**Two-wheeled self-balancing robot for control courses**

**Who and why**
- We teach control engineering at customers' sites and build our own course equipment.
- A trainer carries the robot in, stands it on the floor and lets the class tune it.
- Volume: one a year.

**What it must do**
- Balance on two coaxial wheels, within 50 mm of its spot.
- Drive at 1 m/s on the level and climb a 1 in 12 ramp.
- Catch itself from a 10° lean at standstill.
- Lean 20° either way in work, with 35 mm of floor clearance everywhere but at the tyres.
- Run for 2 hours on a charge.
- Let the class change a gain by hand and read values while it runs.
- Let the trainer cut the motors with the controller still on.
- Show its drives at work.

**Size and strength**
- Stands in a case 260 mm wide, 240 mm long and 380 mm high inside.
- At most 4.5 kg.
- Snatched up by its handle: 110 N upwards. Held out level by it: 140 N sideways.
- Landing off a step: 180 N upwards on one wheel.
- It will fall forwards and backwards in class. No hard part may land first.

**Surroundings and fit**
- Indoors, 5 to 35 °C, dust, strong daylight.
- Charges on our charger for eighteen HR6 cells in series, 21.6 V nominal; the pack's end is a female XT30.
- Runs our course software, written for the 68HC11.
- Trainers repair it on site with hand tools.

**Cost and making**
- Aim: €1,000 for bought parts, material and outside work.
- We have a general workshop for metal, wood and plastics, with welding, 3D printing and an electronics bench. Outside firms do sheet metal, castings, mouldings, finishing and circuit boards.

**Design reasoning**

**Clearing the floor and fitting the case**

1. **Weight for the sums.** I estimate 3.4 kg. Where weight hurts I use my upper figure, 3.85 kg or 37.8 N.

2. **Tyres of 152 mm.** A gear on each wheel measures 65.6 mm over its teeth. On a 100 mm tyre it would hang 50 − 32.8 = 17 mm above the floor, and the brief wants 35. On 152 mm it clears 43, and the 72 mm hub flanges and the gear guards clear 40. Hollow model aircraft tyres of this size are bought; a mould for one pair would break the cost aim.

3. **Motors beside the axle, not on it.** Wheels on the motor shafts would save a gear stage, but they lose twice:
   - Two motors with encoders, end to end, take 2 × 84.8 = 170 mm. With two 50 mm tyres that is 270 mm, and the case has 260.
   - With the tyre's middle 30 mm from the gearhead, 180 N bends a 6 mm shaft with 5.4 N m, or 255 MPa, and its small bearings take the reaction.

   So one motor lies ahead of the axle and one behind, overlapping between the side plates. The robot is 234 mm wide.

**Enough torque to catch a lean**

4. **Gearmotor and final stage.** The motor is a 24 V brushed type with a 19.5:1 gearhead: 400 rpm and 0.2 N m running. A 40-tooth pinion drives an 80-tooth gear. On 21.6 V the wheel turns at 400 × 0.9 / 2 = 180 rpm, or 1.43 m/s unloaded.

| Case, each wheel | Needed | Available |
|---|---|---|
| 1 in 12 ramp: (3.1 N + about 0.7 N rolling) × 76 mm / 2 | 0.14 N m | 0.35 running |
| 10° lean: 3.85 kg × 1.73 m/s² × 76 mm / 2 | 0.25 N m, about 0.35 with the armatures' inertia | 1.0 peak on a charged pack |

5. **Acetal gear on a brass pinion.** Module 0.8 puts the centres at 48 mm. At 1 N m the tooth force is 1000 / 32 = 31 N, and 31 / (5 × 0.8 × 0.43) = 18 MPa in acetal that yields near 65. The gear is clamped and pinned to the hub, so torque reverses without play there. It is the cheap piece that gives first. Between side plate and tyre lies a gap of 15 mm, wide enough for a finger, so a clear polycarbonate guard on each plate rings gear and pinion. It stays 1.9 mm clear of the tyre and leaves no gap over 4.4 mm beside the wheel. The gear still comes out through it with the wheel.

**Keeping the wheels upright on their axles**

6. **A metal path across the base.** A landing on one tyre puts 180 N at 42.8 mm from the outer bush: 7.7 N m. The 9.5 mm stainless half-axle sees 7,700 / 84 = 92 MPa, against a yield of about 240. If only a deck joined the side plates, that moment would twist them. So each axle runs in two bronze bushes in one housing, and both housings enter a 25.4 mm square bar bored through in one pass. The outer bush takes 180 × 68.8 / 26 = 476 N, about 7 MPa; SAE 841 bronze may run at about 14.

7. **Side plates of 6.35 mm aluminium.** The bearing seat and the motor slots are in the same plate, so machining sets the gear centres. The gearhead's boss seats in the outer end of its slot. The slots run 3.2 mm inward, for pinions down to 32 teeth. The lower corners are cut by 18 mm: uncut, with the cover plate carried to the ends, the base would be 34 mm above the floor at a 20° lean. Cut, it is 40.

8. **A clear motor deck.** Aluminium would be stiffer but would hide the motors. Polycarbonate shows them, and the axle block, not the deck, holds the wheels upright. It creeps under screws, so nine aluminium tubes carry the frame screws' preload. Those screws have nylon patches, because liquid thread lock can crack polycarbonate.

**A body that falls slowly**

9. **Battery on top.** Eighteen cells weigh 18 × 30 g = 0.54 kg. Under the top deck they sit 193 mm above the axle; at axle height they would lower the body's centre of mass by about 35 mm, and it would tip faster. The motors fill the base anyway.

10. **Deck heights.** The 184 mm middle deck overhangs the tyres and clears their crowns by 6 mm. The top deck, at 291 mm, leaves about 41 mm between display and battery, for reading at a slant and for reaching plugs. Three posts carry each deck.

**Falling and being picked up**

11. **Soft parts lead.** Forwards, a rubber sleeve on the lower front post lands at 68°, with the deck's nose still 7 mm up. Backwards, the lowest hose roll lands at 60°. Round a plain roll its nylon ties would stand 0.9 mm proud and land first, so they lie in grooves 2.5 mm deep, 1.6 mm below the rubber.

12. **Handle.** Held out level, the robot's weight acts about 145 mm below the stem's root: 5.5 N m, or 510 MPa in an M6 thread. The 140 N side load gives 4.0 N m. Class 4.8 studding yields near 340 MPa, so the stem is a class 10.9 screw, which yields at 940.

**Knowing where it stands**

13. **Magnetic encoders on the motors.** Optical ones suffer from daylight and dust. A ring of ten pole pairs, through 39:1, gives 390 pulses a wheel turn, or 1.2 mm of floor each. A ring on the wheel would give ten.

14. **Tilt.** A bought inclinometer with a gyroscope sits low on the motor deck. Higher up, its accelerometer would read more of the body's swing.

**Power, boards and leads**

15. **Supply.** Three holders of six 2.5 Ah cells feed a 2.5 A fuse, the XT30 plug and the power switch. A second switch cuts only the motors. Resettable fuses in the motor lines hold 0.6 A in 45 °C air; a motor runs at 0.5 A.

16. **Boards.** The 68HC11 board with its display is stacked over the motor bridge; the regulator stands behind. A knob sets the gain. Each kind of lead has a plug of its own, so none fits a socket of another kind. No cable crosses a joint.

**Making one robot**

- Milled: side plates, axle block, motor deck, gear guards.
- Turned: housings, axles, stops, hubs, pressure plates, encoder discs, the motor deck's screw tubes, handle, knob. Gear and pinion are turned, then hobbed.
- Laser-cut: round decks and belly plate. Laser-cut and bent: cradle and regulator bracket.
- Sawn: bumpers. The rolls' tie grooves are then ground on a mandrel. Posts are drawn rod, faced and tapped. Battery pads are cut from foam sheet.
- Circuit boards: etched outside, soldered on our bench.
- Bought: tyres, gearmotors, bushes, inclinometer, display, cells, connectors, screws.
- No piece that we make needs a mould or die of its own, and both drives use the same pieces.

**Assembly and service**

1. Fit encoders to motors. Push each motor to the outer end of its slots, tighten it, then fit the pinion and its guard.
2. Press two bushes into each housing over one sizing pin; fit axle, stop and lock nut.
3. Join housings, block and side plates. Let the motor deck level the plates before tightening.
4. Add inclinometer, lower posts, middle deck, boards and upper posts, then the finished top deck. Each front sleeve slides onto its post before the deck above goes on.
5. Fit the wheels, belly plate and rear bumper rolls.

A gear comes off with its wheel: one nut, then three screws. A motor comes out with its side plate, once its leads are unplugged, the wheel, belly plate and three housing screws are off and the motor deck is lifted. With the XT30 pulled, five screws free the pack.

**Check against the brief**

- Case: met; 234 of 260 mm wide, 212 of 240 long, 334 of 380 high.
- Mass: 3.4 kg estimated, 3.85 by my upper figure, with 4.5 allowed; to be weighed.
- Floor clearance at 20°: met, 40 mm at the hub flanges, gear guards and belly plate.
- 1 m/s, ramp, 10° lean: torque and speed suffice on paper; to be tested.
- Within 50 mm: to be tested.
- 2 hours: the charge suffices on paper; to be tested. It needs an average below 2.5 / 2 = 1.25 A. With both motors constantly at running load, 1.1 A, the cells last 2.5 / 1.1 = 2.3 hours. Cells of 1.8 Ah would be slightly lighter, but last 1.6.
- Handle loads: the stem holds; posts and decks to be load-tested.
- 180 N landing: axle and bushes hold; tyre seat to be tested.
- Soft landing: met forwards and backwards; rubber lands first both ways, backwards 1.6 mm ahead of the roll's ties. Sideways falls aren't covered.
- Gain, motor cut-off, visible drives: met.
- Readings: to be tested. The display lies flat under the battery, so from the front it is seen only below about 45°, past the foam sleeve. If the class can't read it from there, it needs a tilted mount.
- Charger: plug and cell count match; whether it fills 2.5 Ah cells is to be checked. 68HC11 software: to be tested.
- Daylight, dust, 5 to 35 °C: to be tested.
- Hand-tool repair: met for gears, motors and pack.
- Cost: not costed; bought parts, material and outside work must be priced against the €1,000 before release. Stock material, bought tyres and gearmotors, and no tooling serve it.

Weak spots still open: a hard landing at full wheel speed can strip an acetal gear. The armature's shock on the teeth must be worked out, and the gear made wider or tougher if they can't bear it. Grit up to 4 mm across can still pass between guard and wheel; the guard needs a brush strip there. The robot falls when power is cut, and a brake wouldn't prevent that; the bumpers take that fall.

And the gravest:
- The resettable fuses may not trip on a stalled motor: it draws 1.3 A at 21.6 V, less on a run-down pack, and they may need 1.4 A. So the software must cut it first. Software can hang, so each motor also needs a thermal cut-out that stays open until reset, its temperature to be set by a stall test. The model below still lacks these cut-outs, and they hold up its release.

design.py (build123d, millimetres) builds the pieces and their assembly, and ends with product, the parts list, where each made piece names the folder of its shop programs. Its other words: bodies: what moves as one, the first standing still; joins: how the copies of a body hold; joints: a tree, each at 0 in the pose drawn; couples: gears, screws, belts and cables; rolls: how it runs on the floor; cables: drawn only; order: each copy with the way it comes from, and how far; show: about six seconds of the product at work; along: threaded on before the wire is fixed; in_place: wound, tied or threaded where it sits; yearly: how many are made in a year; spec: the ratings, loads, sizes and flows of such a product; drives: what moves each axis; balances: it walks, flies, swims or balances; unit: two parts of one bought reducer or screw; tolerances: datums, sizes and fits that matter, by piece. Part 1 of 3:

FILE: design.py
"""X runs along the axle, -y is the front."""
import math

from build123d import *


# Fasteners
UNC6, UNC6_PITCH, UNC6_DRILL, UNC6_CLEAR = 3.505, 0.794, 2.7, 3.9  # 6-32 UNC, the frame's thread
UNC6_DEPTH, PILOT_DEPTH = 11.5, 14  # blind thread and its drilled hole
FRAME_SCREW_L, POST_STUD_L = 12.7, 22.2  # 1/2 and 7/8 inch
M2_CLEAR, M3_CLEAR, M3_BOARD, CLINCH_HOLE = 2.2, 3.4, 3.2, 4.2
M3_DRILL, M3_DEPTH, M3_PILOT_DEPTH, M3_SUNK_D = 2.5, 8, 10.5, 6.72  # blind thread, its drilled hole, and an ISO 10642 head
WASHER_T, MOTOR_WASHER_T, WHEEL_WASHER_T, STEM_WASHER_T = 0.5, 0.8, 1.6, 1.6
DOWEL_D, DOWEL_L, DOWEL_PRESS, DOWEL_SLIP = 3, 12, 2.98, 3.3  # ISO 2338; the holes that grip it and that pass it
LEAD_IN, BORE_LEAD = 0.4, 0.5  # chamfers at mouths and ends, and where a bore meets a shoulder

# Wheels
TYRE_D, TYRE_W, TYRE_WALL, TRACK = 152, 50, 3, 184
GROOVES, GROOVE_STEP, GROOVE_R = 5, 13, 0.8  # round the crown, degrees apart
AXLE_Z = TYRE_D / 2
FLANGE_D, FLANGE_T, RECESS_D, RECESS_DEPTH = 72, 3, 37, 11
BARREL_D, BEAD_W, BEAD_PINCH = 44, 40, 1  # the tyre's seat
HUB_FLOOR, INNER_FLOOR, HUB_PILOT, PILOT_PLAY = 4, 11.5, 2, 0.05
HUB_SCREW_R, DRIVE_PIN_R, DRIVE_PIN_L, DRIVE_PIN_IN = 13.5, 13, 16, 8.5

# Base
PLATE_X, PLATE_T, PLATE_L = 46, 6.35, 146  # inner face of a side plate
PLATE_TOP, PLATE_BOTTOM, PLATE_CORNER = 116, 60, 18
DECK_SCREW_Y, DECK_DOWEL_Y, BELLY_SCREW_Y = (-52, 0, 52), 20, (-35, 35)
EDGE_X = PLATE_X + PLATE_T / 2
BELLY_T, BELLY_L = 2.28, PLATE_L - 2 * PLATE_CORNER
MOTOR_DECK_T, MOTOR_DECK_W, MOTOR_DECK_SIDE = 6.35, 108, 59
MOTOR_DECK_NOSE, MOTOR_DECK_TAIL = (14, -91), (38, 88)  # corners beside the posts
MOTOR_DECK_TOP = PLATE_TOP + MOTOR_DECK_T
LIMITER_D, LIMITER_BORE, LIMITER_HOLE, DECK_NIP = 5.5, 3.8, 5.6, 0.03  # a tube round each screw, faced to suit the sheet, bears its preload; the deck is only nipped

# Axle block between the side plates, and a housing at each of its ends for both bushes of a half axle
HOUSING_D, HOUSING_PLAY, HOUSING_X, HOUSING_FLANGE_D, HOUSING_FLANGE_T, HOUSING_SCREW_R = 19, 0.03, 20, 30, 3, 12.5
HOUSING_L = PLATE_X + PLATE_T - HOUSING_X
BLOCK_W, BLOCK_L = 25.4, 2 * (PLATE_X - HOUSING_FLANGE_T)

# Axles and bushes
BUSH_BORE, BUSH_OD, BUSH_FLANGE_D, BUSH_FLANGE_T = 9.53, 12.7, 17.5, 1.6  # SAE 841 flanged bush, 3/8 x 1/2 inch
BUSH_PRESS = 0.04  # it is sold this much over its seat; the bore is drawn as it closes in
AXLE_D, AXLE_THREAD, AXLE_PITCH, WHEEL_RELIEF = 9.5, 8, 1.25, (6.2, 2.5)  # a relief: diameter, width
STOP_THREAD, STOP_PITCH, STOP_RELIEF = 6, 1, (4.6, 2)
COLLAR_D, COLLAR_T, COLLAR_GAP, END_FLOAT = 15, 2, 0.05, 0.2
AXLE_START, SEAT_END, AXLE_END = 6, 101, 116  # from the robot's middle
CENTRE_HOLE_D, THREAD_LEAD = 2.5, 0.8
KEY_FLATS, KEY_DEPTH, KEY_DRILL, KEY_DRILL_DEPTH, KEY_MOUTH_D = 4.05, 4.5, 4.2, 6, 5.2  # a 4 mm key holds the axle while its nuts are tightened
STOP_FLATS, STOP_T, STOP_NOSE, STOP_NOSE_D, LOCK_NUT_T = 15, 7, 1.5, 14.5, 3
COLLAR_X = PLATE_X + PLATE_T + BUSH_FLANGE_T + COLLAR_GAP
JOURNAL_START = HOUSING_X - BUSH_FLANGE_T - (END_FLOAT - COLLAR_GAP)  # the stop seats on this shoulder, which sets the end float
STOP_X = JOURNAL_START - STOP_T

# Final stage, 2:1
MODULE, GEAR_TEETH, PINION_TEETH, BACKLASH = 0.8, 80, 40, 0.15
GEAR_W, GEAR_BORE = 5, 16
PRESSURE_D, PRESSURE_T, PRESSURE_BORE, SPIGOT_L = 40, 3, 16.5, 7.5
PINION_W, PINION_HUB_D, PINION_HUB_L, PINION_TURN = 6, 14, 5, 49.5
CENTRES = MODULE * (GEAR_TEETH + PINION_TEETH) / 2
HUB_X = COLLAR_X + COLLAR_T + SPIGOT_L  # the hub's spigot seats on the collar, so the wheel nut squeezes only metal
GEAR_X = HUB_X - GEAR_W
PINION_X = GEAR_X + (GEAR_W - PINION_W) / 2 - PINION_HUB_L
HUB_FACE_X = TRACK / 2 + BEAD_W / 2 + FLANGE_T
HUB_SPLIT_X = HUB_FACE_X - RECESS_DEPTH - HUB_FLOOR
RECESS_X = HUB_FACE_X - RECESS_DEPTH

# Guard round each gear and pinion, on the side plate
GUARD_GEAR_R, GUARD_PINION_R, GUARD_BORE_R, GUARD_WALL, GUARD_WEB = 34, 19, 21, 2, 4.5
GUARD_H, GUARD_END_H, GUARD_END = 12.7, 15, 60  # it is higher past GUARD_END, where the tyre curves away
GUARD_LIFT, GUARD_NOTCH, GUARD_HEAD_D = 2, (6, 10.4, 4.4), 6.2  # over the belly plate's edge, over a motor screw, round its own screws' heads
GUARD_SCREWS = [(36, 21), (36, -21)]  # x runs from the axle to the pinion

# Gearmotors: one ahead of the axle and one behind it
MOTOR_RISE, MESH_TRAVEL, BOSS_PLAY = 18, 3.2, 0.04  # degrees above the axle; the slots run inward, for pinions down to 32 teeth
GEARHEAD_D, GEARHEAD_L, CAN_D, CAN_L = 37, 24, 31, 46
SHAFT_OFF, SHAFT_D, SHAFT_FLAT, SHAFT_L, BOSS_D, BOSS_H, MOTOR_RING = 7, 6, 2.5, 18, 12, 6, 31
GEARHEAD_RATIO, ARMATURE_D, ARMATURE_L, REAR_SHAFT_D, REAR_FLAT, REAR_SHAFT_L = 19.5, 20, 26, 3, 1, 14
MOTOR_THREAD_L, MOTOR_SCREW_L = 3, 9.8  # the screws enter 2.4 to 2.9; past 3 they would reach the gears
MOTOR_L = GEARHEAD_L + CAN_L
LEAD_BACK = MOTOR_L - 6  # where the leads leave the can

# Encoders
PCB_T = 1.6
ENCODER_D, ENCODER_HOLE, ENCODER_SCREW_R, ENCODER_STAND, ENCODER_TAB = 33, 6, 12.5, 3, (30, 14)
DISC_D, DISC_T, DISC_HUB_D, DISC_L, DISC_GAP = 20, 1, 10, 8, 2.2
MAGNET_BORE, MAGNET_T, GLUE_PLAY, POLE_PAIRS, HALL_R = 10, 1.5, 0.1, 10, 8  # 390 pulses a turn of the wheel
DISC_SCREW_Z = (MAGNET_T + DISC_T + DISC_L) / 2

# Round decks and posts
DECK_D, DECK_T, MIDDLE_TOP, TOP_TOP = 184, 4.76, 163, 291
TOP_UNDER = TOP_TOP - DECK_T
POST_D, POST_R, POST_ANGLES = 9.5, 85, (270, 70, 110)
POSTS = [(POST_R * math.cos(math.radians(a)), POST_R * math.sin(math.radians(a))) for a in POST_ANGLES]
LOWER_POST_L, UPPER_POST_L = MIDDLE_TOP - DECK_T - MOTOR_DECK_TOP, TOP_UNDER - MIDDLE_TOP
SPARE_HOLE_D, SPARE_HOLES = 4, [(56, -20), (45, -35), (54, -63), (70, 40)]  # in the top deck, on both sides
VENT, VENT_R = (84, 60), 8  # under the bridge
MOTOR_WAY_D, SENSOR_WAY_D, GROMMET_LIP = 10, 14, 1.5  # each hole passes its plug before a split grommet goes in
MOTOR_WAY, ENCODER_WAY = (PLATE_X - LEAD_BACK, -52), (-35, -42)  # through the motor deck, front motor
BRIDGE_WAY, SENSOR_WAY = (-30, -56), (-71, -14)  # through the middle deck, from the boards' middle

# Bumpers
ROLL_D, ROLL_BORE, ROLL_L, ROLL_OUT, ROLL_UP = 21, 11, 46, 8, 6  # hose on a deck's rear edge
ROLL_GROOVE, ROLL_GROOVE_W = 2.5, 4.4  # sinks the ties below the rubber, which lands first
TIE_W, TIE_T, TIE_HEAD, TIE_PINCH = 3.6, 1.2, (6.4, 6.2, 4.6), 0.3
TIE_X, TIE_IN, TIE_HOLE = 11, 8, 5
SLEEVE_D, SLEEVE_BORE, SLEEVE_Z, SLEEVE_L = 32, 9, 181, 81
LOWER_SLEEVE_L = 35  # rubber, on the lower front post: it meets the floor first in a forward fall, at 68 degrees
SLEEVE_TIES, SLEEVE_TIE_TURN = (134, 192, 240), 45
POST_TIES = (178, 199, 262)  # hold leads to the rear right post

# Battery
BATTERY_Y, HOLDERS = -10, 3
CELL_D, CELL_L, CELL_BAY, CELL_PITCH, CELL_Z = 14.3, 50.3, 14.6, 15, 7.85  # IEC HR6
HOLDER_W, HOLDER_L, HOLDER_H, HOLDER_WALL, CONTACT_T = 46, 58, 31, 1.6, 0.6
PAD_T, PAD_SQUEEZE, CRADLE_PLAY, CRADLE_CLEAR = 3, 1.1, 1.2, 4  # a pad above the cells and one below, squeezed on the cells themselves
PAD_H = PAD_T - PAD_SQUEEZE
SHEET_T, BEND_R = 1.52, 1.6
CRADLE_L, CRADLE_W, CRADLE_H = HOLDERS * HOLDER_W + CRADLE_PLAY, HOLDER_L + CRADLE_PLAY, 2 * (CELL_Z + PAD_H) + CELL_D  # inside
STRAP_W, STRAP_END, LIP_L, LIP_H = 36, 86, 128, 15
CRADLE_SCREWS = [(x, y) for x in (-80, 80) for y in (-10, 10)]
CRADLE_Z = TOP_UNDER - CRADLE_H
HOLDER_Z = CRADLE_Z + CRADLE_H / 2
XT_BODY, XT_NOSE, XT_GRIP_L, XT_PITCH, XT_CUP_L = (5.2, 10.2, 10), (3.6, 8.6, 6), 4.5, 5, 3  # XT30 connector
XT_TURN, XT_Z = -30, 256  # on the rear left post
FUSE_AT, FUSE_D, FUSE_L, FUSE_EAR, FUSE_EAR_T = (-49, 35), 12, 40, 13, 2
LUG_W, LUG_L, LUG_T, XT_CUP_D = 3, 4, 0.5, 2.2  # the holders' solder lugs and the connector's cups
SHRINK_L, SHRINK_WALL, SHRINK_GRIP = 6, 0.5, 0.04  # heat-shrink over each of them

# Handle and controls
STEM_D, STEM_L = 6, 48
STEM_CLEAR, STEM_HEAD_D = 6.6, 13.44  # ISO 10642 head, flush under the deck
HANDLE_D, HANDLE_T, HANDLE_BOSS_D, HANDLE_L, HANDLE_TOP = 38, 4, 13, 12, 328.5
KNOB_AT, KNOB_D, KNOB_L, KNOB_Z = (0, 68), 17, 27, 298
KNOB_BORE_L, KNOB_SCREW_Z, POT_TAB_HOLE = 15, 8, 2.8
POT_D, POT_DEPTH, POT_BUSH, POT_BUSH_L, POT_SHAFT_L, POT_FLAT, POT_TAB, POT_REACH = 16.5, 8.5, 7, 9, 25, 1.5, 7.8, 17.5
SWITCHES = [(-32, 58), (-12, 45)]  # power, motors; a finger fits between each lever and the knob
SWITCH_D, SWITCH_BUSH_L, SWITCH_PIVOT, SWITCH_TILT, SWITCH_LEVER = 6, 9, 6.9, 12.5, 11
SWITCH_CASE, SWITCH_LUGS, SWITCH_LUG_L = (13.2, 7.9, 9.7), (-4.7, 0), 4.2

# Boards and inclinometer
STACK_Y, BOARD_L, BOARD_W, BOARD_CORNER = 5, 108, 80, 3
BOARD_SCREWS = [(x, y) for x in (-50, 50) for y in (-36, 36)]
SHORT_STANDOFF, TALL_STANDOFF, DISPLAY_STANDOFF = 8, 15, 11
BRIDGE_Z = MIDDLE_TOP + SHORT_STANDOFF
CONTROLLER_Z = BRIDGE_Z + PCB_T + TALL_STANDOFF
DISPLAY_Y, DISPLAY_BOARD, DISPLAY_BEZEL, DISPLAY_VIEW = -20, (80, 36), (71.3, 24.3, 7.6), (64.5, 16)  # 1602 module
DISPLAY_SCREWS = [(x, y) for x in (-37.5, 37.5) for y in (-15.5, 15.5)]
DISPLAY_PIN_1, DISPLAY_PINS, HEADER_PITCH = (-32, 15.5), 16, 2.54
BRACKET_Y, BRACKET_W, BRACKET_H, BRACKET_FOOT, BRACKET_SCREWS = 61, 46, 39, 17, [(-15, 11.5), (15, 11.5)]
REGULATOR_H, REGULATOR_UP, REGULATOR_STAND, REGULATOR_SCREWS = 32, 22, 6, [(-18.5, 4), (18.5, 4)]
TILT_BOX, TILT_FLANGE_L, TILT_FLANGE_T = (76, 64, 25), 90, 2
TILT_SCREWS = [(x, y) for x in (-41.5, 41.5) for y in (-25, 25)]
TILT_Z = MOTOR_DECK_TOP + SHORT_STANDOFF

# JST connectors: VH for the battery, and XH with a number of ways of its own for each kind of lead, so that no plug fits a socket of another kind.
# Each socket: ways or VH, middle of its pin row, turn on the board
XH_PITCH, XH_ENDS, XH_DEPTH, XH_THICK, XH_MOUTH, XH_FLOOR = 2.5, 4.9, 7, 6, 7.6, 2
XH_PLUG_L, XH_PLUG_T, XH_GRIP = 7.5, 4.1, 0.04
VH, VH_PITCH, VH_W, VH_H, VH_WAFER, VH_SEAT, VH_TAIL, VH_HOLE = "VH", 3.96, 7.86, 8.5, 3.2, 5.7, 3.4, 1.7
VH_POST, VH_POST_Z, VH_REACH, VH_LOCK, VH_PLUG_L, VH_PLUG_T = 1.14, 4.2, 13.4, (5.76, 6.2, 1), 13.4, 6.4
BRIDGE_SOCKETS = {"J1": (VH, 41, 27, 180), "J2": (6, -46.4, 16, 270), "J3": (2, BRIDGE_WAY[0], -32.4, 0), "J4": (2, -BRIDGE_WAY[0], 32.4, 180)}
CONTROLLER_SOCKETS = {"J1": (3, -4, 35, 180), "J2": (6, -48.5, 16, 270), "J3": (4, -48.5, SENSOR_WAY[1], 270), "J4": (4, 48.5, 22, 90),
                      "J5": (7, 48.5, 4, 90), "J6": (5, 19, 35, 180)}
REGULATOR_SOCKETS = {"J1": (VH, -8, 8.4, 180), "J2": (3, 6, 8.4, 180)}
ENCODER_SOCKETS = {"J1": (4, -22.5, -0.6, 180)}

# Leads over their insulation: 22 AWG, 26 AWG and four cores in a jacket
POWER_WIRE, SIGNAL_WIRE, SENSOR_CABLE = 1.8, 1.2, 2.6

UP = (Align.CENTER, Align.CENTER, Align.MIN)
DOWN = (Align.CENTER, Align.CENTER, Align.MAX)


def polar(radius, angle):
    return radius * math.cos(math.radians(angle)), radius * math.sin(math.radians(angle))


def both(x, y):
    """A point and its twin, half a turn about the upright axis."""
    return [(x, y), (-x, -y)]


HUB_SCREWS = [polar(HUB_SCREW_R, a) for a in (90, 210, 330)]
GEAR_SCREWS = [(x, -y) for x, y in HUB_SCREWS]
DRIVE_PINS = both(DRIVE_PIN_R, 0)
*HOUSING_SCREWS, HOUSING_DOWEL = [polar(HOUSING_SCREW_R, a) for a in (45, 135, 225, 315)]
MOTOR_SCREWS = [(SHAFT_OFF + x, y) for x, y in (polar(MOTOR_RING / 2, a) for a in (0, 120, 240))]
ENCODER_SCREWS = both(0, ENCODER_SCREW_R)
DECK_SCREWS = [(s * EDGE_X, y) for s in (1, -1) for y in DECK_SCREW_Y]
DECK_DOWELS = both(EDGE_X, DECK_DOWEL_Y)
BELLY_SCREWS = [(s * EDGE_X, y) for s in (1, -1) for y in BELLY_SCREW_Y]
DOWEL_DEPTH = DOWEL_L - MOTOR_DECK_T + 2
STACK_SCREWS = [(x, STACK_Y + y) for x, y in BOARD_SCREWS]
FOOT_SCREWS = [(x, BRACKET_Y + y) for x, y in BRACKET_SCREWS]
BRIDGE_WAYS = [(x, STACK_Y + y) for x, y in both(*BRIDGE_WAY)]
SENSOR_WAYS = [(x, STACK_Y + y) for x, y in both(*SENSOR_WAY)]
BATTERY_SCREWS = [(x, BATTERY_Y + y) for x, y in CRADLE_SCREWS]
SPARES = [(s * x, y) for x, y in SPARE_HOLES for s in (1, -1)]
FUSE_SCREW = (FUSE_AT[0], FUSE_AT[1] + FUSE_EAR)
POT_TAB_AT = (KNOB_AT[0], KNOB_AT[1] + POT_TAB)
CELL_PLACES = [(i * CELL_PITCH, side * CELL_Z, side * (-1) ** i) for side in (1, -1) for i in (-1, 0, 1)]  # x, z, way of the plus pole


def tie_holes(edge):
    return [(x, edge - TIE_IN) for x in (-TIE_X, TIE_X)]


def blind_thread():
    """A 6-32 hole down from the present locations."""
    Cylinder(UNC6 / 2, UNC6_DEPTH, align=DOWN, mode=Mode.SUBTRACT)
    Cylinder(UNC6_DRILL / 2, PILOT_DEPTH, align=DOWN, mode=Mode.SUBTRACT)


def tooth_outline(teeth):
    """Involute teeth of 20 degrees; one stands on +x."""
    pitch = MODULE * teeth / 2
    base, root, tip = pitch * math.cos(math.radians(20)), pitch - 1.25 * MODULE, pitch + MODULE

    def involute(r):
        angle = math.acos(min(base / r, 1))
        return math.tan(angle) - angle

    def half(r):
        return math.degrees((math.pi * MODULE - BACKLASH) / 4 / pitch + involute(pitch) - involute(r))

    with BuildSketch() as outline:
        with BuildLine():
            for k in range(teeth):
                at = 360 * k / teeth
                ThreePointArc(*[polar(r, at - half(r)) for r in (root, pitch, tip)])
                Line(polar(tip, at - half(tip)), polar(tip, at + half(tip)))
                ThreePointArc(*[polar(r, at + half(r)) for r in (tip, pitch, root)])
                Line(polar(root, at + half(root)), polar(root, at + 360 / teeth - half(root)))
        make_face()
    return outline.sketch


def half_section(*points):
    """A turned piece's outline as (radius, z), to revolve about z."""
    with BuildSketch(Plane.XZ) as section:
        Polygon(*points, align=None)
    return section.sketch


# Base

def side_plate_outline():
    top, bottom = PLATE_TOP - AXLE_Z, PLATE_BOTTOM - AXLE_Z
    with BuildSketch() as outline:
        with Locations((0, (top + bottom) / 2)):
            Rectangle(PLATE_L, top - bottom)
        chamfer(outline.vertices().group_by(Axis.Y)[0], PLATE_CORNER)
        fillet(outline.vertices().group_by(Axis.Y)[-1], 2)
    return outline.sketch


def motor_slots():
    """Slots for the gearhead's boss and its three screws, along the line of centres. The boss seats in its slot's outer end, which sets the mesh."""
    with BuildSketch() as slots:
        with Locations(Rot(0, 0, 180 - MOTOR_RISE) * Pos(CENTRES - MESH_TRAVEL / 2, 0)):
            SlotCenterToCenter(MESH_TRAVEL, BOSS_D + BOSS_PLAY)
            with Locations(*MOTOR_SCREWS):
                SlotCenterToCenter(MESH_TRAVEL, M3_CLEAR)
    return slots.sketch


def make_side_plate():
    top, bottom = PLATE_TOP - AXLE_Z, PLATE_BOTTOM - AXLE_Z
    with BuildPart() as plate:
        extrude(side_plate_outline(), amount=PLATE_T)
        extrude(motor_slots(), amount=PLATE_T, mode=Mode.SUBTRACT)
        boss_slot = plate.faces().sort_by(Axis.Z)[0].inner_wires().sort_by(SortBy.LENGTH)[-1]
        chamfer(boss_slot.edges(), LEAD_IN)
        with Locations(Rot(180, 0, 0)):
            CounterSinkHole(HOUSING_D / 2, HOUSING_D / 2 + BORE_LEAD, counter_sink_angle=90)
        with Locations(*HOUSING_SCREWS):
            Hole(M3_CLEAR / 2)
        with Locations(HOUSING_DOWEL):
            Hole(DOWEL_SLIP / 2)
        with Locations(*[Rot(0, 0, 180 - MOTOR_RISE) * Pos(x, y) for x, y in GUARD_SCREWS]):
            Hole(1.5)  # M3
        with Locations(*[Location((y, top, PLATE_T / 2), (-90, 0, 0)) for y in DECK_SCREW_Y]):
            blind_thread()
        with Locations(*[Location((y, bottom, PLATE_T / 2), (90, 0, 0)) for y in BELLY_SCREW_Y]):
            blind_thread()
        with Locations(Location((DECK_DOWEL_Y, top, PLATE_T / 2), (-90, 0, 0))):
            CounterSinkHole(DOWEL_PRESS / 2, DOWEL_D / 2 + 0.3, DOWEL_DEPTH, 90)
    return plate.part


def make_axle_block():
    """Square bar, bored through in one setting: it keeps the half axles in line, and carries the wheels' tilting moment from plate to plate."""
    with BuildPart() as block:
        Box(BLOCK_W, BLOCK_W, BLOCK_L)
        with Locations(*[Rot(0, turn, 0) * Pos(0, 0, BLOCK_L / 2) for turn in (0, 180)]):
            CounterSinkHole(HOUSING_D / 2, HOUSING_D / 2 + BORE_LEAD, BLOCK_L / 2, 90)
            with Locations(*HOUSING_SCREWS):
                Cylinder(1.5, M3_DEPTH, align=DOWN, mode=Mode.SUBTRACT)  # M3
                Cylinder(M3_DRILL / 2, M3_PILOT_DEPTH, align=DOWN, mode=Mode.SUBTRACT)
            with Locations(HOUSING_DOWEL):
                CounterSinkHole(DOWEL_SLIP / 2, DOWEL_SLIP / 2 + 0.3, DOWEL_L / 2, 90)
    return block.part


def make_bush_housing():
    """One reamed bore takes a bush from each end; the long spigot goes into the block, the short one carries the side plate."""
    with BuildPart() as housing:
        Cylinder((HOUSING_D - HOUSING_PLAY) / 2, HOUSING_L, align=UP)
        with Locations((0, 0, PLATE_X - HOUSING_X)):
            Cylinder(HOUSING_FLANGE_D / 2, HOUSING_FLANGE_T, align=DOWN)
        chamfer(housing.edges().group_by(Axis.Z)[0] + housing.edges().group_by(Axis.Z)[-1], LEAD_IN)
        with Locations((0, 0, HOUSING_L), Rot(180, 0, 0)):
            CounterSinkHole(BUSH_OD / 2, BUSH_OD / 2 + LEAD_IN, HOUSING_L / 2, 90)
        with Locations(*HOUSING_SCREWS):
            Hole(M3_CLEAR / 2)
        with Locations(HOUSING_DOWEL):
            Hole(DOWEL_PRESS / 2)
    return housing.part


def belly_plate_outline():
    with BuildSketch() as outline:
        RectangleRounded(2 * (PLATE_X + PLATE_T) + 3, BELLY_L, 2)
        with Locations(*BELLY_SCREWS):
            Circle(UNC6_CLEAR / 2, mode=Mode.SUBTRACT)
    return outline.sketch


def make_belly_plate():
    with BuildPart() as plate:
        extrude(belly_plate_outline(), amount=BELLY_T)
    return plate.part


def motor_deck_outline():
    side = [MOTOR_DECK_NOSE, (MOTOR_DECK_W / 2, -MOTOR_DECK_SIDE), (MOTOR_DECK_W / 2, MOTOR_DECK_SIDE), MOTOR_DECK_TAIL]
    with BuildSketch() as outline:
        Polygon(*side, *[(-x, y) for x, y in reversed(side)], align=None)
        fillet(outline.vertices(), 6)
        with Locations(*both(*MOTOR_WAY)):
            Circle(MOTOR_WAY_D / 2, mode=Mode.SUBTRACT)
        with Locations(*both(*ENCODER_WAY)):
            Circle(SENSOR_WAY_D / 2, mode=Mode.SUBTRACT)
    return outline.sketch


def make_motor_deck():
    with BuildPart() as deck:
        extrude(motor_deck_outline(), amount=MOTOR_DECK_T)
        with Locations(*DECK_SCREWS, *POSTS):
            Hole(LIMITER_HOLE / 2)
        with Locations(*DECK_DOWELS):
            Hole(DOWEL_SLIP / 2)
        with Locations(*TILT_SCREWS):
            Hole(1.5)  # M3
        with Locations(*tie_holes(MOTOR_DECK_TAIL[1])):
            Hole(TIE_HOLE / 2)
    return deck.part


def make_compression_limiter():
    return tube(LIMITER_D, LIMITER_BORE, MOTOR_DECK_T - DECK_NIP)


# Axle, gears and wheel

def axle_end(shoulder, tip, thread_d, relief, centre_d):
    """Half outline from the collar to a threaded end, as (radius, z)."""
    way, (relief_d, relief_w) = math.copysign(1, tip), relief
    return [(AXLE_D / 2, shoulder - way * LEAD_IN), (AXLE_D / 2 - LEAD_IN, shoulder), (relief_d / 2, shoulder), (relief_d / 2, shoulder + way * relief_w),
            (thread_d / 2, shoulder + way * relief_w), (thread_d / 2, tip - way * THREAD_LEAD), (thread_d / 2 - THREAD_LEAD, tip),
            (centre_d / 2, tip), (0, tip - way * centre_d / 2 / math.tan(math.radians(30)))]


def make_half_axle():
    tip = AXLE_END - COLLAR_X
    inner = axle_end(JOURNAL_START - COLLAR_X, AXLE_START - COLLAR_X, STOP_THREAD, STOP_RELIEF, CENTRE_HOLE_D)
    outer = axle_end(SEAT_END - COLLAR_X, tip, AXLE_THREAD, WHEEL_RELIEF, KEY_MOUTH_D)
    with BuildPart() as axle:
        revolve(half_section(*reversed(inner), (AXLE_D / 2, 0), (COLLAR_D / 2, 0), (COLLAR_D / 2, COLLAR_T), (AXLE_D / 2, COLLAR_T), *outer), Axis.Z)
        with Locations((0, 0, tip)):
            Hole(KEY_DRILL / 2, KEY_DRILL_DEPTH)
        with BuildSketch(Plane.XY.offset(tip)):
            RegularPolygon(KEY_FLATS / 2, 6, major_radius=False)
        extrude(amount=-KEY_DEPTH, mode=Mode.SUBTRACT)
    return axle.part


def make_axle_stop():
    with BuildPart() as stop:
        with BuildSketch():
            RegularPolygon(STOP_FLATS / 2, 6, major_radius=False)
        extrude(amount=STOP_T - STOP_NOSE)
        Cylinder(STOP_NOSE_D / 2, STOP_T, align=UP)  # runs against the inner bush
        chamfer(stop.edges().group_by(Axis.Z)[-1], LEAD_IN)
        Hole(STOP_THREAD / 2)
    return stop.part


def make_pressure_plate():
    """Three screws draw it and the gear against the hub's boss."""
    with BuildPart() as plate:
        Cylinder(PRESSURE_D / 2, PRESSURE_T, align=UP)
        Hole(PRESSURE_BORE / 2)
        chamfer(plate.edges().filter_by(GeomType.CIRCLE), LEAD_IN)
        with Locations(*[Location((x, y, 0), (180, 0, 0)) for x, y in GEAR_SCREWS]):
            CounterSinkHole(M3_CLEAR / 2, M3_SUNK_D / 2, counter_sink_angle=90)
        with Locations(*[(x, y, PRESSURE_T) for x, y in DRIVE_PINS]):
            CounterSinkHole(DOWEL_SLIP / 2, DOWEL_SLIP / 2 + 0.3, counter_sink_angle=90)
    return plate.part


def make_spur_gear():
    with BuildPart() as gear:
        extrude(tooth_outline(GEAR_TEETH), amount=GEAR_W)
        with Locations((0, 0, GEAR_W), Location((0, 0, 0), (180, 0, 0))):
            CounterSinkHole(GEAR_BORE / 2, GEAR_BORE / 2 + LEAD_IN, counter_sink_angle=90)
        with Locations(*GEAR_SCREWS):
            Hole(M3_CLEAR / 2)
        with Locations(*[(x, y, GEAR_W) for x, y in DRIVE_PINS]):
            CounterSinkHole(DOWEL_PRESS / 2, DOWEL_D / 2 + 0.3, counter_sink_angle=90)  # tight on the pins: the torque reverses without play
    return gear.part


def make_pinion():
    with BuildPart() as pinion:
        extrude(Pos(0, 0, PINION_HUB_L) * tooth_outline(PINION_TEETH), amount=PINION_W)
        Cylinder(PINION_HUB_D / 2, PINION_HUB_L, align=UP)
        with Locations(Rot(180, 0, 0)):
            CounterSinkHole(SHAFT_D / 2, SHAFT_D / 2 + LEAD_IN, counter_sink_angle=90)
        with Locations(Location((0, 0, PINION_HUB_L / 2), (0, 90, 0))):
            Cylinder(1.5, PINION_HUB_D, align=UP, mode=Mode.SUBTRACT)  # M3 set screw
    return pinion.part


def gear_guard_outline():
    big, small = GUARD_GEAR_R + GUARD_WALL, GUARD_PINION_R + GUARD_WALL
    lean = math.degrees(math.acos((big - small) / CENTRES))
    (x, y), (u, v) = polar(big, lean), polar(small, lean)
    with BuildSketch() as outline:
        with BuildLine():
            Line((x, -y), (CENTRES + u, -v))
            ThreePointArc((CENTRES + u, -v), (CENTRES + small, 0), (CENTRES + u, v))
            Line((CENTRES + u, v), (x, y))
            ThreePointArc((x, y), (-big, 0), (x, -y))
        make_face()
    return outline.sketch


def make_gear_guard():
    """A rim round gear and pinion, and a web behind the gear where it hangs below the side plate. The wheel's side is open, so the gear comes out with its wheel."""
    with BuildPart() as guard:
        extrude(gear_guard_outline(), amount=GUARD_END_H)
        with Locations((GUARD_END, 0, GUARD_H)):
            Box(PLATE_L, PLATE_L, GUARD_END_H, align=(Align.MAX, Align.CENTER, Align.MIN), mode=Mode.SUBTRACT)
        with Locations((0, 0, GUARD_WEB)):
            Cylinder(GUARD_GEAR_R, GUARD_END_H, align=UP, mode=Mode.SUBTRACT)
        Hole(GUARD_BORE_R)
        with Locations((CENTRES, 0)):
            Hole(GUARD_PINION_R)
        with Locations((CENTRES + GUARD_PINION_R + GUARD_WALL / 2, 0)):
            Box(*GUARD_NOTCH, align=UP, mode=Mode.SUBTRACT)
        with Locations(Rot(0, 0, MOTOR_RISE - 180) * Pos(0, PLATE_BOTTOM - AXLE_Z + 0.5, 0)):
            Box(PLATE_L, PLATE_L, GUARD_LIFT, align=(Align.CENTER, Align.MAX, Align.MIN), mode=Mode.SUBTRACT)
        with Locations(*GUARD_SCREWS):
            Hole(M3_CLEAR / 2)
        with Locations(*[(x, y, GUARD_WALL) for x, y in GUARD_SCREWS]):
            Cylinder(GUARD_HEAD_D / 2, GUARD_END_H, align=UP, mode=Mode.SUBTRACT)
    return guard.part


def make_inner_hub():
    bead, length = TRACK / 2 - BEAD_W / 2 - HUB_X, HUB_SPLIT_X - HUB_X
    with BuildPart() as hub:
        Cylinder((GEAR_BORE - PILOT_PLAY) / 2, SPIGOT_L, align=DOWN)  # centres the gear
        chamfer(hub.edges().group_by(Axis.Z)[0], LEAD_IN)
        Cylinder(PRESSURE_D / 2, bead, align=UP)
        with Locations((0, 0, bead)):
            Cylinder(FLANGE_D / 2, FLANGE_T, align=DOWN)
            Cylinder(BARREL_D / 2, length - bead, align=UP)
        chamfer(hub.edges().filter_by(GeomType.CIRCLE).filter_by(lambda e: e.radius > BARREL_D / 2 + 1), LEAD_IN)
        with Locations((0, 0, length)):
            CounterSinkHole(RECESS_D / 2, RECESS_D / 2 + LEAD_IN, length - INNER_FLOOR, 90)
        with Locations(Location((0, 0, -SPIGOT_L), (180, 0, 0))):
            CounterSinkHole(BUSH_BORE / 2, BUSH_BORE / 2 + BORE_LEAD, counter_sink_angle=90)
        with Locations(*HUB_SCREWS, *GEAR_SCREWS):
            Hole(1.5)  # M3
        with Locations(*DRIVE_PINS):
            Hole(DOWEL_PRESS / 2)
    return hub.part


def make_outer_hub():
    length = HUB_FACE_X - HUB_SPLIT_X
    with BuildPart() as hub:
        Cylinder((RECESS_D - PILOT_PLAY) / 2, HUB_PILOT, align=DOWN)
        chamfer(hub.edges().group_by(Axis.Z)[0], LEAD_IN)
        Cylinder(BARREL_D / 2, length, align=UP)
        with Locations((0, 0, length)):
            Cylinder(FLANGE_D / 2, FLANGE_T, align=DOWN)
            chamfer(hub.edges().filter_by(GeomType.CIRCLE).filter_by(lambda e: e.radius > BARREL_D / 2 + 1), LEAD_IN)
            Hole(RECESS_D / 2, RECESS_DEPTH)
        chamfer(hub.edges().group_by(Axis.Z)[-1].sort_by(SortBy.RADIUS)[0], LEAD_IN)
        with Locations(Location((0, 0, -HUB_PILOT), (180, 0, 0))):
            CounterSinkHole(BUSH_BORE / 2, BUSH_BORE / 2 + LEAD_IN, counter_sink_angle=90)
        with Locations(*HUB_SCREWS):
            Hole(M3_CLEAR / 2)
    return hub.part


def make_encoder_disc():
    with BuildPart() as disc:
        Cylinder((MAGNET_BORE - GLUE_PLAY) / 2, MAGNET_T, align=UP)  # centres the magnet
        with Locations((0, 0, MAGNET_T)):
            Cylinder(DISC_D / 2, DISC_T, align=UP)
            Cylinder(DISC_HUB_D / 2, DISC_L - MAGNET_T, align=UP)
        chamfer(disc.edges().group_by(Axis.Z)[0] + disc.edges().group_by(Axis.Z)[-1], LEAD_IN)
        with Locations(Rot(180, 0, 0)):
            CounterSinkHole(REAR_SHAFT_D / 2, REAR_SHAFT_D / 2 + LEAD_IN, counter_sink_angle=90)
        with Locations(Location((0, 0, DISC_SCREW_Z), (0, 90, 0))):
            Cylinder(1.5, DISC_HUB_D, align=UP, mode=Mode.SUBTRACT)  # M3 set screw
    return disc.part


# Decks, posts and what they carry

def post(length):
    with BuildPart() as rod:
        Cylinder(POST_D / 2, length, align=UP)
        chamfer(rod.edges().filter_by(GeomType.CIRCLE), LEAD_IN)
        with Locations((0, 0, length), Rot(180, 0, 0)):
            blind_thread()
    return rod.part


def make_lower_post():
    return post(LOWER_POST_L)


def make_upper_post():
    return post(UPPER_POST_L)


def middle_deck_outline():
    with BuildSketch() as outline:
        Circle(DECK_D / 2)
        with Locations((0, STACK_Y)):
            RectangleRounded(*VENT, VENT_R, mode=Mode.SUBTRACT)
        with Locations(*BRIDGE_WAYS):
            Circle(MOTOR_WAY_D / 2, mode=Mode.SUBTRACT)
        with Locations(*SENSOR_WAYS):
            Circle(SENSOR_WAY_D / 2, mode=Mode.SUBTRACT)
        with Locations(*tie_holes(DECK_D / 2)):
            Circle(TIE_HOLE / 2, mode=Mode.SUBTRACT)
    return outline.sketch


def make_middle_deck():
    with BuildPart() as deck:
        extrude(middle_deck_outline(), amount=DECK_T)
        with Locations(*POSTS):
            Hole(UNC6_CLEAR / 2)
        with Locations(*STACK_SCREWS, *FOOT_SCREWS):
            Hole(1.5)  # M3
    return deck.part


def top_deck_outline():
    with BuildSketch() as outline:
        Circle(DECK_D / 2)
        with Locations(KNOB_AT):
            Circle(POT_BUSH / 2 + 0.15, mode=Mode.SUBTRACT)
        with Locations(*SWITCHES):
            Circle(SWITCH_D / 2 + 0.15, mode=Mode.SUBTRACT)
        with Locations(*tie_holes(DECK_D / 2)):
            Circle(TIE_HOLE / 2, mode=Mode.SUBTRACT)
    return outline.sketch


def make_top_deck():
    with BuildPart() as deck:
        extrude(top_deck_outline(), amount=DECK_T)
        with Locations(Rot(180, 0, 0)):
            CounterSinkHole(STEM_CLEAR / 2, STEM_HEAD_D / 2, counter_sink_angle=90)
        with Locations(*POSTS):
            Hole(UNC6_CLEAR / 2)
        with Locations(*BATTERY_SCREWS):
            Hole(CRADLE_CLEAR / 2)
        with Locations(*SPARES):
            Hole(SPARE_HOLE_D / 2)
        with Locations(FUSE_SCREW):
            Hole(1.5)  # M3
        with Locations(POT_TAB_AT):
            Hole(POT_TAB_HOLE / 2)  # keeps the potentiometer from turning
    return deck.part


def folded(plane, *points):
    """Section of bent sheet about its middle line."""
    with BuildSketch(plane) as section:
        with BuildLine():
            FilletPolyline(*points, radius=BEND_R + SHEET_T / 2)
        trace(line_width=SHEET_T)
    return section.sketch


def make_battery_cradle():
    wall, lip, floor, flange = (CRADLE_L + SHEET_T) / 2, (CRADLE_W + SHEET_T) / 2, -SHEET_T / 2, CRADLE_H - SHEET_T / 2
    with BuildPart() as cradle:
        Box(CRADLE_L - 2 * BEND_R, CRADLE_W - 2 * BEND_R, SHEET_T, align=DOWN)
        strap = folded(Plane.XZ, (-STRAP_END, flange), (-wall, flange), (-wall, floor), (wall, floor), (wall, flange), (STRAP_END, flange))
        extrude(strap, amount=STRAP_W / 2, both=True)
        extrude(folded(Plane.YZ, (-lip, LIP_H), (-lip, floor), (lip, floor), (lip, LIP_H)), amount=LIP_L / 2, both=True)
        with Locations(*CRADLE_SCREWS):
            Hole(CLINCH_HOLE / 2)
    return cradle.part


def battery_pad_outline():
    with BuildSketch() as outline:
        RectangleRounded(CRADLE_L - 2 * BEND_R - 1, CRADLE_W - 2 * BEND_R - 1, 2)
    return outline.sketch


def make_battery_pad():
    with BuildPart() as pad:
        extrude(battery_pad_outline(), amount=PAD_T)
    return pad.part


def make_regulator_bracket():
    with BuildPart() as bracket:
        extrude(folded(Plane.YZ, (SHEET_T / 2, BRACKET_H), (SHEET_T / 2, SHEET_T / 2), (BRACKET_FOOT, SHEET_T / 2)), amount=BRACKET_W / 2, both=True)
        with Locations(*BRACKET_SCREWS):
            Hole(M3_CLEAR / 2)
        with Locations(*[Location((x, 0, REGULATOR_UP + z), (90, 0, 0)) for x, z in REGULATOR_SCREWS]):
            Hole(CLINCH_HOLE / 2)
    return bracket.part


def make_handle_disc():
    with BuildPart() as handle:
        with Locations((0, 0, HANDLE_L)):
            Cylinder(HANDLE_D / 2, HANDLE_T, align=DOWN)
        Cylinder(HANDLE_BOSS_D / 2, HANDLE_L, align=UP)
        chamfer(handle.edges().filter_by(GeomType.CIRCLE).filter_by(lambda e: e.radius > HANDLE_BOSS_D), 2 * LEAD_IN)
        chamfer(handle.edges().group_by(Axis.Z)[0], LEAD_IN)
        Hole(STEM_D / 2)  # M6
    return handle.part


def make_knob():
    with BuildPart() as knob:
        Cylinder(KNOB_D / 2, KNOB_L, align=UP)
        chamfer(knob.edges().filter_by(GeomType.CIRCLE), 2 * LEAD_IN)
        with Locations(Rot(180, 0, 0)):
            CounterSinkHole(SHAFT_D / 2, SHAFT_D / 2 + LEAD_IN, KNOB_BORE_L, 90)
        with Locations(Location((0, 0, KNOB_SCREW_Z), (0, 90, 0))):
            Cylinder(1.5, KNOB_D, align=UP, mode=Mode.SUBTRACT)  # M3 set screw
    return knob.part


def tube(outside, bore, length):
    with BuildPart() as piece:
        Cylinder(outside / 2, length, align=UP)
        Hole(bore / 2)
    return piece.part


def make_bumper_roll():
    skin, floor = ROLL_D / 2, ROLL_D / 2 - ROLL_GROOVE
    grooves = [(r, ROLL_L / 2 + x + side * ROLL_GROOVE_W / 2) for x in (-TIE_X, TIE_X) for r, side in ((skin, -1), (floor, -1), (floor, 1), (skin, 1))]
    with BuildPart() as roll:
        revolve(half_section((ROLL_BORE / 2, 0), (skin, 0), *grooves, (skin, ROLL_L), (ROLL_BORE / 2, ROLL_L)), Axis.Z)
    return roll.part


def make_bumper_sleeve():
    return tube(SLEEVE_D, SLEEVE_BORE, SLEEVE_L)


def make_lower_bumper_sleeve():
    return tube(SLEEVE_D, SLEEVE_BORE, LOWER_SLEEVE_L)


# Circuit boards

def board_outline(length, width, screws, small_screws=()):
    with BuildSketch() as outline:
        RectangleRounded(length, width, BOARD_CORNER)
        with Locations(*screws):
            Circle(M3_BOARD / 2, mode=Mode.SUBTRACT)
        for at in small_screws:
            with Locations(at):
                Circle(M2_CLEAR / 2, mode=Mode.SUBTRACT)
    return outline.sketch


def power_pins(sockets):
    """Where the posts of a board's VH socket pass through it."""
    _, x, y, _ = sockets["J1"]
    return [(x + side * VH_PITCH / 2, y) for side in (1, -1)]


def make_bridge_board():
    with BuildPart() as board:
        extrude(board_outline(BOARD_L, BOARD_W, BOARD_SCREWS), amount=PCB_T)
        with Locations(*power_pins(BRIDGE_SOCKETS)):
            Hole(VH_HOLE / 2)
    return board.part


def make_controller_board():
    with BuildPart() as board:
        extrude(board_outline(BOARD_L, BOARD_W, BOARD_SCREWS, [(x, DISPLAY_Y + y) for x, y in DISPLAY_SCREWS]), amount=PCB_T)
    return board.part


def make_regulator_board():
    with BuildPart() as board:
        extrude(board_outline(BRACKET_W, REGULATOR_H, REGULATOR_SCREWS), amount=PCB_T)
        with Locations(*power_pins(REGULATOR_SOCKETS)):
            Hole(VH_HOLE / 2)
    return board.part


def make_encoder_board():
    with BuildPart() as board:
        with BuildSketch() as outline:
            Circle(ENCODER_D / 2)
            Rectangle(*ENCODER_TAB, align=(Align.MAX, Align.CENTER))
            fillet(outline.vertices().filter_by(lambda v: v.X < 0), 1.5)
        extrude(amount=PCB_T)
        Hole(ENCODER_HOLE / 2)
        with Locations(*ENCODER_SCREWS):
            Hole(M2_CLEAR / 2)
    return board.part


# Bought units

def make_tyre():
    radius, bead = TYRE_W / 2, BEAD_W / 2 + BEAD_PINCH
    middle = TYRE_D / 2 - radius
    with BuildPart() as tyre:
        with BuildSketch(Plane.XZ):
            with Locations((middle, 0)):
                Circle(radius)
            with Locations((BARREL_D / 2 - BEAD_PINCH, 0)):
                Rectangle(middle - BARREL_D / 2, 2 * bead, align=(Align.MIN, Align.CENTER))
            with Locations((middle, 0)):
                Circle(radius - TYRE_WALL, mode=Mode.SUBTRACT)
                with PolarLocations(radius, GROOVES, -GROOVE_STEP * (GROOVES - 1) / 2, GROOVE_STEP * GROOVES):
                    Circle(GROOVE_R, mode=Mode.SUBTRACT)
        revolve(axis=Axis.Z)
    return tyre.part


def make_bush():
    with BuildPart() as bush:
        Cylinder((BUSH_OD + BUSH_PRESS) / 2, PLATE_T, align=DOWN)
        chamfer(bush.edges().group_by(Axis.Z)[0], LEAD_IN)
        Cylinder(BUSH_FLANGE_D / 2, BUSH_FLANGE_T, align=UP)
        with Locations((0, 0, BUSH_FLANGE_T)):
            CounterSinkHole(BUSH_BORE / 2, BUSH_BORE / 2 + BORE_LEAD, counter_sink_angle=90)
    return bush.part


def make_gearhead():
    with BuildPart() as head:
        with Locations((SHAFT_OFF, 0)):
            Cylinder(GEARHEAD_D / 2, 3, align=DOWN)  # front plate
            Cylinder(GEARHEAD_D / 2 - 0.3, GEARHEAD_L, align=DOWN)
        Cylinder(BOSS_D / 2, BOSS_H, align=UP)
        Cylinder(SHAFT_D / 2 + 0.03, 2 * (GEARHEAD_L - 2), mode=Mode.SUBTRACT)
        with Locations((SHAFT_OFF, 0, -GEARHEAD_L)):
            Cylinder(3.4, 7, align=UP, mode=Mode.SUBTRACT)  # room for the armature's pinion
        with Locations(*MOTOR_SCREWS):
            Hole(1.5, 5)
    return head.part


def make_motor_can():
    with BuildPart() as can:
        Cylinder(CAN_D / 2, CAN_L, align=DOWN)
        fillet(can.edges().group_by(Axis.Z)[0], 0.5)
        with Locations((0, 0, -CAN_L)):
            Cylinder(5, ENCODER_STAND - 1, align=DOWN)  # rear bearing
            with Locations(*ENCODER_SCREWS):
                Cylinder(2.25, ENCODER_STAND, align=DOWN)
                Cylinder(1, 2 * ENCODER_STAND, mode=Mode.SUBTRACT)
        with Locations(Rot(0, 0, MOTOR_RISE - 90) * Location((0, 0, GEARHEAD_L - LEAD_BACK), (0, 90, 0))):
            Cylinder(2.5, CAN_D / 2 + 1, align=UP)  # grommet for the leads
        with Locations((0, 0, -CAN_L / 2)):
            Cylinder(ARMATURE_D / 2 + 0.4, CAN_L - 6, mode=Mode.SUBTRACT)
        Hole(REAR_SHAFT_D / 2 + 0.03)
    return can.part


def make_armature():
    with BuildPart() as armature:
        Cylinder(REAR_SHAFT_D / 2, CAN_L + REAR_SHAFT_L, align=DOWN)
        with Locations((0, 0, -5)):
            Cylinder(ARMATURE_D / 2, ARMATURE_L, align=DOWN)
            Cylinder(4, CAN_L - 8.1, align=DOWN)  # commutator
        with Locations((0, 0, 0.1)):
            Cylinder(3, 6, align=UP)  # pinion
        Cylinder(REAR_SHAFT_D / 2, 1, align=UP)
        with Locations((REAR_FLAT, 0, -CAN_L - REAR_SHAFT_L)):
            Box(2, 4, DISC_L - MAGNET_T, align=(Align.MIN, Align.CENTER, Align.MIN), mode=Mode.SUBTRACT)
    return armature.part


def make_output_shaft():
    with BuildPart() as shaft:
        with Locations((0, 0, SHAFT_L)):
            Cylinder(SHAFT_D / 2 - 0.01, SHAFT_L + GEARHEAD_L - 2.1, align=DOWN)
        chamfer(shaft.edges().group_by(Axis.Z)[-1], LEAD_IN)
        with Locations((SHAFT_FLAT, 0, BOSS_H + 0.5)):
            Box(2, SHAFT_D, SHAFT_L, align=(Align.MIN, Align.CENTER, Align.MIN), mode=Mode.SUBTRACT)
    return shaft.part


def make_inclinometer():
    with BuildPart() as box:
        Box(*TILT_BOX, align=UP)
        fillet(box.edges().filter_by(Axis.Z), 4)
        fillet(box.edges().group_by(Axis.Z)[-1], 1.5)
        with BuildSketch():
            RectangleRounded(TILT_FLANGE_L, TILT_BOX[1], 3)
        extrude(amount=TILT_FLANGE_T)
        with Locations(Location((0, 0, TILT_BOX[2] / 2), (0, 90, 0))):
            Cylinder(3.5, TILT_FLANGE_L / 2, align=UP)  # strain relief of its lead
        with Locations(*TILT_SCREWS):
            Hole(M3_CLEAR / 2)
    return box.part


def make_cell_holder():
    inside = HOLDER_L - 2 * HOLDER_WALL
    with BuildPart() as holder:
        Box(HOLDER_W, HOLDER_L, HOLDER_H)
        fillet(holder.edges().filter_by(Axis.Z, reverse=True), BEND_R)
        with BuildSketch(Plane.XZ):
            with Locations(*[(x, z + math.copysign(CELL_D / 2, z)) for x, z, _ in CELL_PLACES]):
                SlotCenterToCenter(CELL_D, CELL_BAY, rotation=90)
            with Locations((0, HOLDER_H / 2), (0, -HOLDER_H / 2)):
                Rectangle(2 * CELL_PITCH, 2 * CELL_Z, mode=Mode.ADD)  # the ribs between cells are low
        extrude(amount=inside / 2, both=True, mode=Mode.SUBTRACT)
    return holder.part


def make_holder_contacts():
    wall = HOLDER_L / 2 - HOLDER_WALL
    with BuildPart() as contacts:
        for x, z, way in CELL_PLACES:
            with Locations(Location((x, way * wall, z), (90 * way, 0, 0))):
                Cylinder(3, CONTACT_T, align=UP)  # plus stud
            with Locations(Location((x, -way * wall, z), (-90 * way, 0, 0))):
                Cone(4.5, 3, 2 * wall - CELL_L - CONTACT_T, align=UP)  # conical spring, as the cell presses it
        with Locations(*[(x, HOLDER_L / 2, CELL_Z) for x in (-CELL_PITCH, CELL_PITCH)]):
            Box(LUG_W, LUG_L, LUG_T, align=(Align.CENTER, Align.MIN, Align.CENTER))  # solder lugs
    return contacts.part


def make_lug_sleeve():
    """As shrunk over a holder's lug and the end of its lead."""
    with BuildPart() as sleeve:
        with BuildSketch():
            SlotOverall(LUG_W + 2 * SHRINK_WALL, XT_CUP_D + 2 * SHRINK_WALL)
        extrude(amount=SHRINK_L)
        Box(LUG_W, LUG_T - SHRINK_GRIP, LUG_L, align=UP, mode=Mode.SUBTRACT)
        with BuildSketch(Plane.XY.offset(LUG_L)):
            SlotOverall(LUG_W + SHRINK_GRIP, XT_CUP_D)
        extrude(amount=SHRINK_L, mode=Mode.SUBTRACT)
    return sleeve.part


def make_cell():
    with BuildPart() as cell:
        Cylinder(CELL_D / 2, CELL_L - 1.2, align=UP)
        fillet(cell.edges().filter_by(GeomType.CIRCLE), 0.5)
        Cylinder(2.55, CELL_L, align=UP)
    return cell.part


def make_fuse_holder():
    with BuildPart() as holder:
        Cylinder(FUSE_D / 2, FUSE_L, align=DOWN)
        fillet(holder.edges().group_by(Axis.Z)[0], 3)
        with Locations((0, 0, -0.6 * FUSE_L)):
            Cylinder(FUSE_D / 2 + 0.5, 6)  # bayonet collar of the cap
        with BuildSketch():
            with Locations((0, FUSE_EAR / 2)):
                SlotCenterToCenter(FUSE_EAR, 9, rotation=90)
        extrude(amount=-FUSE_EAR_T)
        with Locations((0, FUSE_EAR)):
            Hole(M3_CLEAR / 2)
    return holder.part


def make_battery_socket():
    with BuildPart() as housing:
        Box(*XT_BODY, align=UP)
        Box(XT_NOSE[0] - XH_GRIP, *XT_NOSE[1:], align=UP, mode=Mode.SUBTRACT)
        with Locations(*both(0, XT_PITCH / 2)):
            Cylinder(XT_CUP_D / 2, XT_BODY[2] + XT_CUP_L, align=UP)  # pins and solder cups
        chamfer(housing.edges().filter_by(Axis.Z).group_by(Axis.Y)[-1], 1)  # the key
    return housing.part


def make_battery_plug():
    with BuildPart() as housing:
        Box(*XT_NOSE, align=UP)
        chamfer(housing.edges().group_by(Axis.Z)[-1], LEAD_IN)
        Box(*XT_BODY[:2], XT_GRIP_L, align=DOWN)
        with Locations(*both(0, XT_PITCH / 2)):
            Cylinder(XT_CUP_D / 2, XT_GRIP_L + XT_CUP_L, align=DOWN)  # solder cups
            Cylinder(XT_CUP_D / 2, XT_NOSE[2], align=UP, mode=Mode.SUBTRACT)
    return housing.part


def make_potentiometer():
    with BuildPart() as body:
        Cylinder(POT_D / 2, POT_DEPTH, align=DOWN)
        fillet(body.edges().group_by(Axis.Z)[0], 0.8)
        with Locations((0, 0, -2.6)):
            Box(POT_REACH - 5, 14, 1.4, align=(Align.MIN, Align.CENTER, Align.CENTER))  # the track's board
        with Locations(*[(0, y, -3.5) for y in (-5, 0, 5)]):
            Box(POT_REACH, 2.2, 0.5, align=(Align.MIN, Align.CENTER, Align.CENTER))  # lugs
        with Locations((0, POT_TAB, 0.5)):
            Box(2.4, 0.8, 2)
        Cylinder(POT_BUSH / 2, POT_BUSH_L, align=UP)
        with Locations((0, 0, -1.5)):
            Cylinder(SHAFT_D / 2 + 0.03, POT_BUSH_L + 2, align=UP, mode=Mode.SUBTRACT)
    return body.part


def make_potentiometer_shaft():
    with BuildPart() as shaft:
        with Locations((0, 0, POT_SHAFT_L)):
            Cylinder(SHAFT_D / 2 - 0.02, POT_SHAFT_L + 1.4, align=DOWN)
        chamfer(shaft.edges().group_by(Axis.Z)[-1], LEAD_IN)
        with Locations((POT_FLAT, 0, POT_SHAFT_L)):
            Box(SHAFT_D, SHAFT_D, 10, align=(Align.MIN, Align.CENTER, Align.MAX), mode=Mode.SUBTRACT)
    return shaft.part


def make_switch():
    with BuildPart() as switch:
        Box(*SWITCH_CASE, align=DOWN)
        chamfer(switch.edges().group_by(Axis.Z)[0], 0.5)
        Cylinder(SWITCH_D / 2, SWITCH_BUSH_L, align=UP)
        with Locations((0, 0, SWITCH_PIVOT - 2.3)):
            Cylinder(2.2, SWITCH_BUSH_L, align=UP, mode=Mode.SUBTRACT)
        with Locations(*[(x, 0, -SWITCH_CASE[2]) for x in SWITCH_LUGS]):
            Box(0.8, 2, SWITCH_LUG_L, align=DOWN)
    return switch.part


def make_switch_lever():
    with BuildPart() as lever:
        Sphere(2.15)  # turns in the bush
        Cone(1, 1.5, SWITCH_LEVER, align=UP)
        with Locations((0, 0, SWITCH_LEVER)):
            Sphere(1.5)
    return lever.part


def make_display_board():
    with BuildPart() as board:
        Box(*DISPLAY_BOARD, PCB_T, align=UP)
        with Locations((-16, -2), (16, -2)):
            Cylinder(7, 1.5, align=DOWN)  # driver chips under epoxy
        with Locations(*DISPLAY_SCREWS):
            Hole(1.25)
        with Locations(*[(DISPLAY_PIN_1[0] + HEADER_PITCH * i, DISPLAY_PIN_1[1]) for i in range(DISPLAY_PINS)]):
            Hole(0.5)
    return board.part


def make_display_bezel():
    length, width, height = DISPLAY_BEZEL
    with BuildPart() as bezel:
        Box(length, width, height, align=UP)
        Box(length - 1, width - 1, height - 0.5, align=UP, mode=Mode.SUBTRACT)
        Box(*DISPLAY_VIEW, height, align=UP, mode=Mode.SUBTRACT)
    return bezel.part

def make_display_glass():
    length, width, height = DISPLAY_BEZEL
    with BuildPart() as glass:
        Box(length - 1, width - 1, height - 0.8, align=UP)
        with Locations((0, 0, height - 0.8)):
            with GridLocations(3.55, 5.95, 16, 2):
                Box(2.95, 5.55, 0.4)  # the characters' fields
    return glass.part


def make_display_header():
    with BuildPart() as header:
        with Locations((HEADER_PITCH * (DISPLAY_PINS - 1) / 2, 0)):
            Box(HEADER_PITCH * DISPLAY_PINS, HEADER_PITCH, DISPLAY_STANDOFF - 1, align=UP)
            with GridLocations(HEADER_PITCH, 0, DISPLAY_PINS, 1):
                Box(0.64, 0.64, DISPLAY_STANDOFF + PCB_T + 1, align=UP)
    return header.part


def plug_seat(upright):
    """Where a plug's nose lies in its socket; it comes from +z of this place."""
    return Pos(0, -0.5, XH_FLOOR) if upright else Location((0, XH_DEPTH - XH_MOUTH - XH_FLOOR, XH_THICK / 2), (90, 0, 0))


def socket(ways, upright):
    width = XH_PITCH * (ways - 1) + XH_ENDS
    with BuildPart() as housing:
        with Locations(plug_seat(upright) * Pos(0, 0, -XH_FLOOR)):
            Box(width, XH_THICK, XH_DEPTH, align=UP)
            with Locations((0, 0, XH_FLOOR)):
                Box(width - 1.6, XH_PLUG_T - XH_GRIP, XH_DEPTH, align=UP, mode=Mode.SUBTRACT)
                with Locations((0, 2.5)):
                    Box(1.2, 1.5, XH_DEPTH, align=UP, mode=Mode.SUBTRACT)  # keyway
        if not upright:
            with GridLocations(XH_PITCH, 0, ways, 1):
                Box(0.64, 1.4, XH_THICK / 2, align=UP)  # angled pins
    return housing.part


def plug(ways):
    width = XH_PITCH * (ways - 1) + XH_ENDS
    with BuildPart() as housing:
        Box(width - 1.6, XH_PLUG_T, XH_PLUG_L, align=UP)
        chamfer(housing.edges().group_by(Axis.Z)[0], LEAD_IN)
        with Locations((0, 0, XH_PLUG_L)):
            Box(width, XH_PLUG_T, 1, align=DOWN)  # finger grip
            with GridLocations(XH_PITCH, 0, ways, 1):
                Box(1.9, 2.4, 0.4, align=DOWN, mode=Mode.SUBTRACT)
        with Locations((0, 2.3, 1)):
            Box(1, 0.8, 4, align=UP)  # key
    return housing.part


def make_power_socket():
    with BuildPart() as header:
        with Locations((0, -VH_SEAT)):
            Box(VH_W, VH_WAFER, VH_H, align=(Align.CENTER, Align.MIN, Align.MIN))
        with Locations((0, -VH_SEAT, VH_H)):
            Box(*VH_LOCK, align=(Align.CENTER, Align.MAX, Align.MAX))  # the plug's latch catches on it; it also keys the plug
        with GridLocations(VH_PITCH, 0, 2, 1):
            Box(VH_POST, VH_POST, VH_POST_Z + VH_POST / 2, align=UP)
            Box(VH_POST, VH_POST, VH_TAIL, align=DOWN)
            with Locations((0, 0, VH_POST_Z)):
                Box(VH_POST, VH_REACH, VH_POST, align=(Align.CENTER, Align.MAX, Align.CENTER))
    return header.part
